**500 ml round-bottom flask with one NS 29/32 joint**

**Who needs it and why**
- Chemists who boil, reflux, distil and evaporate liquids, by hand and on rotary evaporators.
- They need one vessel that goes from heating mantle to vacuum to cold bath and takes the joint ware they already own.

**Goals and targets**
- Carries 500 ml with the liquid still below the neck.
- Works from full vacuum to atmospheric pressure, never above it.
- Works from −80 to 300 °C; sterilised open at 121 °C.
- Withstands water, solvents and common acids; the contents stay visible.
- Empty mass at most 160 g, for one-handed use.
- At most 190 mm tall, to fit washer racks.
- Drains fully upside down.

**What it must fit**
- NS 29/32 cones to ISO 383: taper 1 in 10 on the diameter, 29.2 mm at the large end and 26.0 mm at the small end, 32 mm long. Ground length in the flask: 32 ± 1 mm.
- 500 ml heating mantles and cork rings, made for a bulb 105 ± 2 mm across. It need not stand alone.
- Padded stand clamps: jaws 12 mm high, opening to 40 mm, closing on a straight length.
- Size 29 joint clips, pushed on from the side. They bear on the flask about 8 mm below its mouth and need a step of at least 1.5 mm a side.

**Volume and maker**
- 20,000 a year.
- Made by a scientific glassworks. The run pays for one blow mould; skilled lathe hands are few.

## Design

The mantle fixes the outside of the bulb at 105 mm and the cone fixes the inside of the mouth. What I can choose is the glass, the walls, the neck between those two interfaces, and how the thing is made. Three loads matter: the atmosphere on an empty flask, a cone drawn into the socket by vacuum, and uneven heating. The weight is small. With 500 ml of water and a 140 g flask it is 0.64 kg × 9.81 = 6.3 N.

**Glass and bulb wall**

Soda-lime glass is easy to blow, but it expands about 9 millionths a kelvin. Borosilicate glass 3.3 expands 3.3. The stress from a temperature difference across a wall is roughly EαΔT / 2(1−ν), which gives 0.13 MPa per kelvin for borosilicate and about 0.4 for soda-lime. I want to keep tension under 7 MPa, so borosilicate allows some 50 K across the wall and soda-lime fewer than 20 K. Fused silica would do better still, but it must be worked far hotter, and 300 °C doesn't need it. Borosilicate 3.3 has its strain point at 515 °C and resists the listed chemicals. I choose it for the whole flask, so that everything fused together expands alike.

A sphere carries outside pressure as compression. With a 1.5 mm wall the stress is 0.101 × 52.5 / (2 × 1.5) = 1.8 MPa. Blowing won't give an even wall, so I set a floor of 0.9 mm anywhere on the sphere; at that thickness the stress is still only 2.9 MPa. A 2 mm wall would be tougher against knocks, but it adds about 35 g over the bulb and takes the flask to roughly 175 g, past the 160 g limit. It also raises the temperature difference across the wall during heating. So the bulb is 1.5 mm.

The inner sphere is 102 mm across and holds 4/3 × π × 51³ = 556 ml. With 500 ml in it the surface stands about 84 mm above the outside of the bottom, 11 mm below the point where the bulb starts to turn up into the neck.

**From bulb to neck**

A neck set straight onto the sphere leaves a sharp corner around its root, a place for stress to gather. I blend the two with a hollow flare of 30 mm radius outside and 32 mm inside, tangent to both bulb and neck. The flare curves the opposite way to the bulb, so pressure squeezes it harder around the axis. Ignoring bending, the hoop compression where it leaves the bulb is 1.77 × (2 + 52.5/30) = 6.6 MPa. A 15 mm flare would give 9.7 MPa there. It would also leave 22 mm of straight neck where mine leaves 13.7 mm, and that is the price of the larger radius. The clamp's jaws are 12 mm high, so I pay it.

The neck is 34 mm outside with a 2 mm wall, which leaves a 30 mm bore. I could run the neck up at the socket's own width, with a bore of 26 mm, and save a step. But then the grinding tool has no room to run out at the end of the seat, and anything hanging below the cone rubs on the neck. With 30 mm, a stem as wide as the cone's 26 mm end has 2 mm of room a side.

**The joint**

The ground seat follows the standard: 29.2 mm at the mouth plane, narrowing to 26.0 mm at 32 mm depth. A relief cone, 4 mm high, starts at the very end of the seat and opens into the neck's bore. The tool runs out into it, so the ground length is set by the shape of the glass. The relief also slopes towards the mouth when the flask is upside down, so there is no ledge to hold liquid. At the rim a 0.6 mm rounding guides the cone and keeps the ground edge from chipping.

Full vacuum draws the cone in with 0.101 × π/4 × 29.2² = 68 N. In the worst case the grease leaves no friction and the taper alone resists. The seat's area is about 2,720 mm² and the taper's slope is 0.05, so the contact pressure is 68 / (2,720 × 0.05) = 0.5 MPa. Over a socket wall of 1.8 mm, at a radius of 14.2 mm just under the thick mouth, that makes 0.5 × 14.2 / 1.8 = 3.9 MPa of hoop tension. That is inside my 7 MPa, and any friction lowers it.

The outside of the socket follows the taper, so its wall stays even. Below it a rounded shoulder steps out to the neck. The thinnest glass there is 1.75 mm, where the 2 mm waist radius faces the relief.

The clip needs something to hook. A groove would cut into a 1.8 mm wall that is already in tension, so I add glass: a solid bead 36 mm across and 8.5 mm high. It stands 2.0 mm proud of the socket a side, with a sloped and rounded underside. It stiffens the mouth against the wedging cone, and it catches in the clamp if the neck slips down through the jaws.

**One blank, one tooled socket**

Blowing the whole flask in the mould, socket included, would avoid a join. But a blown inside touches no tool, so the taper and the wall behind it would come out uneven, and grinding would then thin one side. Rolling the socket from the blank's own neck has the same trouble with uneven glass, and the bead would swallow over 10 mm of neck.

So the blank is bulb, flare and plain neck, blown while turning in a two-part paste mould, which leaves no mould seam. That asks for a shape round about one axis, which this is. It is cracked off in the straight neck. The socket starts as bought heavy-wall borosilicate tube, rolled hot onto a tapered mandrel, with the bead gathered from the same glass and the rim fire-polished. I leave 0.3 mm a side in the bore for grinding.

The two are butt-fused in the glass lathe 38 mm below the mouth. I considered joining at the bulb instead, but there the seal would lie in a curve, in the most heavily squeezed glass. In the straight neck both ends are plain 34 mm tube with 2 mm walls. They heat evenly and blow smooth, and each flask needs only one seal from the lathe hands.

Annealing near 565 °C follows all the hot work. The seat is then ground wet with a diamond cone. Last come washing, a taper plug gauge and a look in polarised light for leftover strain.

There is nothing to assemble. In use the flask goes into its ring or clamp, then takes the cone, then the clip. Under a fixed condenser it is offered up, clipped, then clamped.

**Check against the brief**

- 500 ml below the neck: met; the inner sphere alone holds 556 ml.
- Full vacuum: bulb at 1.8 MPa, or 2.9 MPa at the 0.9 mm floor, and socket at 3.9 MPa by calculation. The flare's 6.6 MPa becomes 6.6 × 1.5 / 0.9 = 11 MPa where it leaves a bulb that thin, and leaves out bending. So the flare isn't shown to hold: its bending tension has to be worked out before release, and the flask is to be tested under vacuum behind a guard.
- −80 to 300 °C and 121 °C sterilising: the glass suits the range, but a plunge from 300 to −80 °C is a 380 K drop, and a seventh of it across the wall passes my 50 K. The largest safe step must be worked out and the user told to cool in stages; sudden changes between mantle and cold bath are to be tested.
- Chemicals and sight: met for those listed. Hydrofluoric acid, hot phosphoric acid and hot strong alkali attack it. The ground seat is matt; the rest is clear.
- Mass: met, about 140 g of the 160 g allowed.
- Height: met, 170 mm; the limit is 190 mm.
- Draining: met by shape; no ledge or pocket inside.
- NS 29/32: met; the rim rounding leaves 31.4 mm of ground length, within 32 ± 1 mm.
- Mantle and ring: met, 105 mm for 105 ± 2 mm.
- Clamp: met, 34 mm across for a 40 mm opening and straight for 13.7 mm for 12 mm jaws. Taller jaws would ride onto the flare or shoulder, and the fused seam lies under the jaws, so its smoothness and annealing matter.
- Clip: met, a 2.0 mm step where 1.5 mm is needed, with its underside about 8 mm below the mouth.
- 20,000 a year: one blow mould, as the run allows; the lathe time per flask is still to be agreed with the glassworks.

Two more limits remain with the user. Friction in the taper should hold the flask, but grease makes it uncertain, so a hanging flask needs its clip or clamp. And the flask has no relief against inside pressure, so it must be heated open to a vent.

design.py (build123d, millimetres) builds the pieces and their assembly, and ends with product, the parts list, where each made piece names the folder of its shop programs. Its other words: bodies: what moves as one, the first standing still; order: each copy with the way it comes from, and how far; stands: false if it is held, hung or bolted down; yearly: how many are made in a year; spec: the ratings, loads, sizes and flows of such a product.

FILE: design.py
from math import sqrt

from build123d import *


HEIGHT = 170
BULB_D = 105  # ISO 4797, 500 ml
BULB_WALL = 1.5
NECK_D = 34
NECK_WALL = 2
FLARE_R = 30  # blend from bulb to neck
SEAM_Z = 132  # the socket is fused to the neck here and the seam blown smooth

SEAT_D = 29.2  # ISO 383 socket NS 29/32, at the mouth
SEAT_LENGTH = 32
SEAT_TAPER = 1 / 10  # on the diameter
LEAD_IN_R = 0.6
SOCKET_WALL = 1.8

SHOULDER_H = 2.5  # step from the socket out to the neck
SHOULDER_R = 4
WAIST_R = 2
RELIEF_H = 4  # the bore widens from the very end of the seat, so that a cone runs out free

BEAD_D = 36  # stands 2 proud of the socket, for a size 29 joint clip
BEAD_H = 8.5
BEAD_SLOPE_H = 1
BEAD_TOP_R = 2
BEAD_UNDER_R = 1

GRAMS = 140
EMPTY_N = 1.4  # its weight
FULL_N = 6.3  # with 500 ml of water

CENTRE_Z = BULB_D / 2
SEAT_Z = HEIGHT - SEAT_LENGTH
BEAD_Z = HEIGHT - BEAD_H
BORE_R = NECK_D / 2 - NECK_WALL
RELIEF = (BORE_R, SEAT_Z - RELIEF_H, SHOULDER_R)  # r, z and rounding where the relief meets the neck's bore
GRIP_Z = SEAT_Z - 12  # fingers and clamp jaws, on the straight neck


def seat_r(z):
    """Radius of the ground cone at height z."""
    return (SEAT_D - SEAT_TAPER * (HEIGHT - z)) / 2


def half_section(bulb_r, flare_r, corners):
    """A bulb that flares into a neck; corners are (r, z, rounding), from the neck's top to the mouth."""
    neck_r = corners[0][0]
    root = (neck_r, CENTRE_Z + sqrt(bulb_r**2 - neck_r**2))
    pole = (0, CENTRE_Z - bulb_r)
    with BuildSketch() as section:
        with BuildLine():
            ThreePointArc(pole, (bulb_r, CENTRE_Z), root)
            Polyline(root, *[(r, z) for r, z, _ in corners], (0, HEIGHT), pole)
        make_face()
        for r, z, rounding in [(*root, flare_r), *corners]:
            if rounding:
                fillet(section.vertices().sort_by_distance((r, z, 0))[0], rounding)
    return section.sketch


def outside():
    """Bulb, neck, shoulder, socket and bead."""
    return half_section(BULB_D / 2, FLARE_R, [
        (NECK_D / 2, SEAT_Z - SHOULDER_H, SHOULDER_R),
        (seat_r(SEAT_Z) + SOCKET_WALL, SEAT_Z, WAIST_R),
        (seat_r(BEAD_Z) + SOCKET_WALL, BEAD_Z, BEAD_UNDER_R),
        (BEAD_D / 2, BEAD_Z + BEAD_SLOPE_H, BEAD_UNDER_R),
        (BEAD_D / 2, HEIGHT, BEAD_TOP_R),
    ])


def room():
    """Inside of bulb and neck, relief and ground seat."""
    return half_section(BULB_D / 2 - BULB_WALL, FLARE_R + NECK_WALL, [
        RELIEF,
        (seat_r(SEAT_Z), SEAT_Z, 0),
        (seat_r(HEIGHT), HEIGHT, 0),
    ])


def make_flask():
    with BuildPart() as flask:
        with BuildSketch(Plane.XZ):
            add(outside())
        revolve(axis=Axis.Z)
        with BuildSketch(Plane.XZ):
            add(room())
        revolve(axis=Axis.Z, mode=Mode.SUBTRACT)
        rim = flask.faces().filter_by(Plane.XY).sort_by(Axis.Z)[-1]
        fillet(rim.inner_wires()[0].edges(), LEAD_IN_R)
    return flask.part


if __name__ == "__main__":
    flask = make_flask()
    assembly = Compound(children=[
        Location((0, 0, 0)) * flask,  # Flask-1
    ])

by_neck = {"grip": "Flask-1", "at": [NECK_D / 2, 0, GRIP_Z], "source": "worked"}
# The flask is offered up to a fixed cone; the friction and drag of the grease are guessed.
on_cone = {**by_neck, "mate": "NS 29/32 cone", "by": ["taper", "grease"], "source": "worked from guessed friction"}

product = {
    "name": "Round-bottom flask 500 ml, NS 29/32",
    "yearly": 20000,
    "pieces": {"Flask": {"folder": "flask", "material": "borosilicate glass 3.3", "finish": "clear"}},  # the ground seat is matt
    "bodies": {"flask": ["Flask-1"]},
    "order": [{"put": ["Flask-1"]}],
    "stands": False,  # it is held in a clamp, cork ring or heating mantle
    "spec": {
        "size": [BULB_D, BULB_D, HEIGHT],
        "grams": GRAMS,
        "mates": [["Flask-1", "NS 29/32 socket"]],
        "wetted": ["Flask-1"],
        "meets": ["water", "ethanol", "solvents", "acids", "bleach", "autoclave"],  # not hydrofluoric or hot phosphoric acid
        "range_c": [-80, 300],
        "bar": -1,  # full vacuum; it is no pressure vessel
        "loads": [{"in": "Flask-1", "bar": -1}],
        "acts": [
            {"act": "set in the ring to fill", **by_neck, "mate": "cork ring", "from": 0, "to": 100, "by": ["weight"],
             "curve": [[0, -EMPTY_N], [99, -EMPTY_N], [100, 0]]},
            {"act": "lift", **by_neck, "mate": "cork ring", "from": 0, "to": 100, "by": ["weight", "500 ml of water"],
             "curve": [[0, 0], [1, FULL_N], [100, FULL_N]]},
            {"act": "ground joint on", **on_cone, "from": 0, "to": SEAT_LENGTH,
             "curve": [[0, FULL_N], [SEAT_LENGTH - 1, FULL_N], [SEAT_LENGTH - 0.2, FULL_N + 3], [SEAT_LENGTH, FULL_N + 10]]},
            {"act": "half a turn to spread the grease", **on_cone, "from": 0, "to": 180,
             "curve": [[0, 0], [3, 200], [10, 150], [180, 150]]},  # degrees, N mm
            # The flask stays still on the cone while a joint clip and a stand clamp, which are other ware, go on and off.
            {"act": "ground joint off", **on_cone, "from": SEAT_LENGTH, "to": 0,
             "curve": [[SEAT_LENGTH, 0], [SEAT_LENGTH - 0.1, 12 - FULL_N], [SEAT_LENGTH - 1, -FULL_N], [0, -FULL_N]]},
            {"act": "tilt to pour", **by_neck, "mate": "beaker", "from": 0, "to": 150, "by": ["weight", "500 ml of water"],
             "curve": [[0, 0], [30, 220], [68, 400], [90, 200], [120, 70], [150, 40]]},  # degrees, N mm
        ],
    },
}
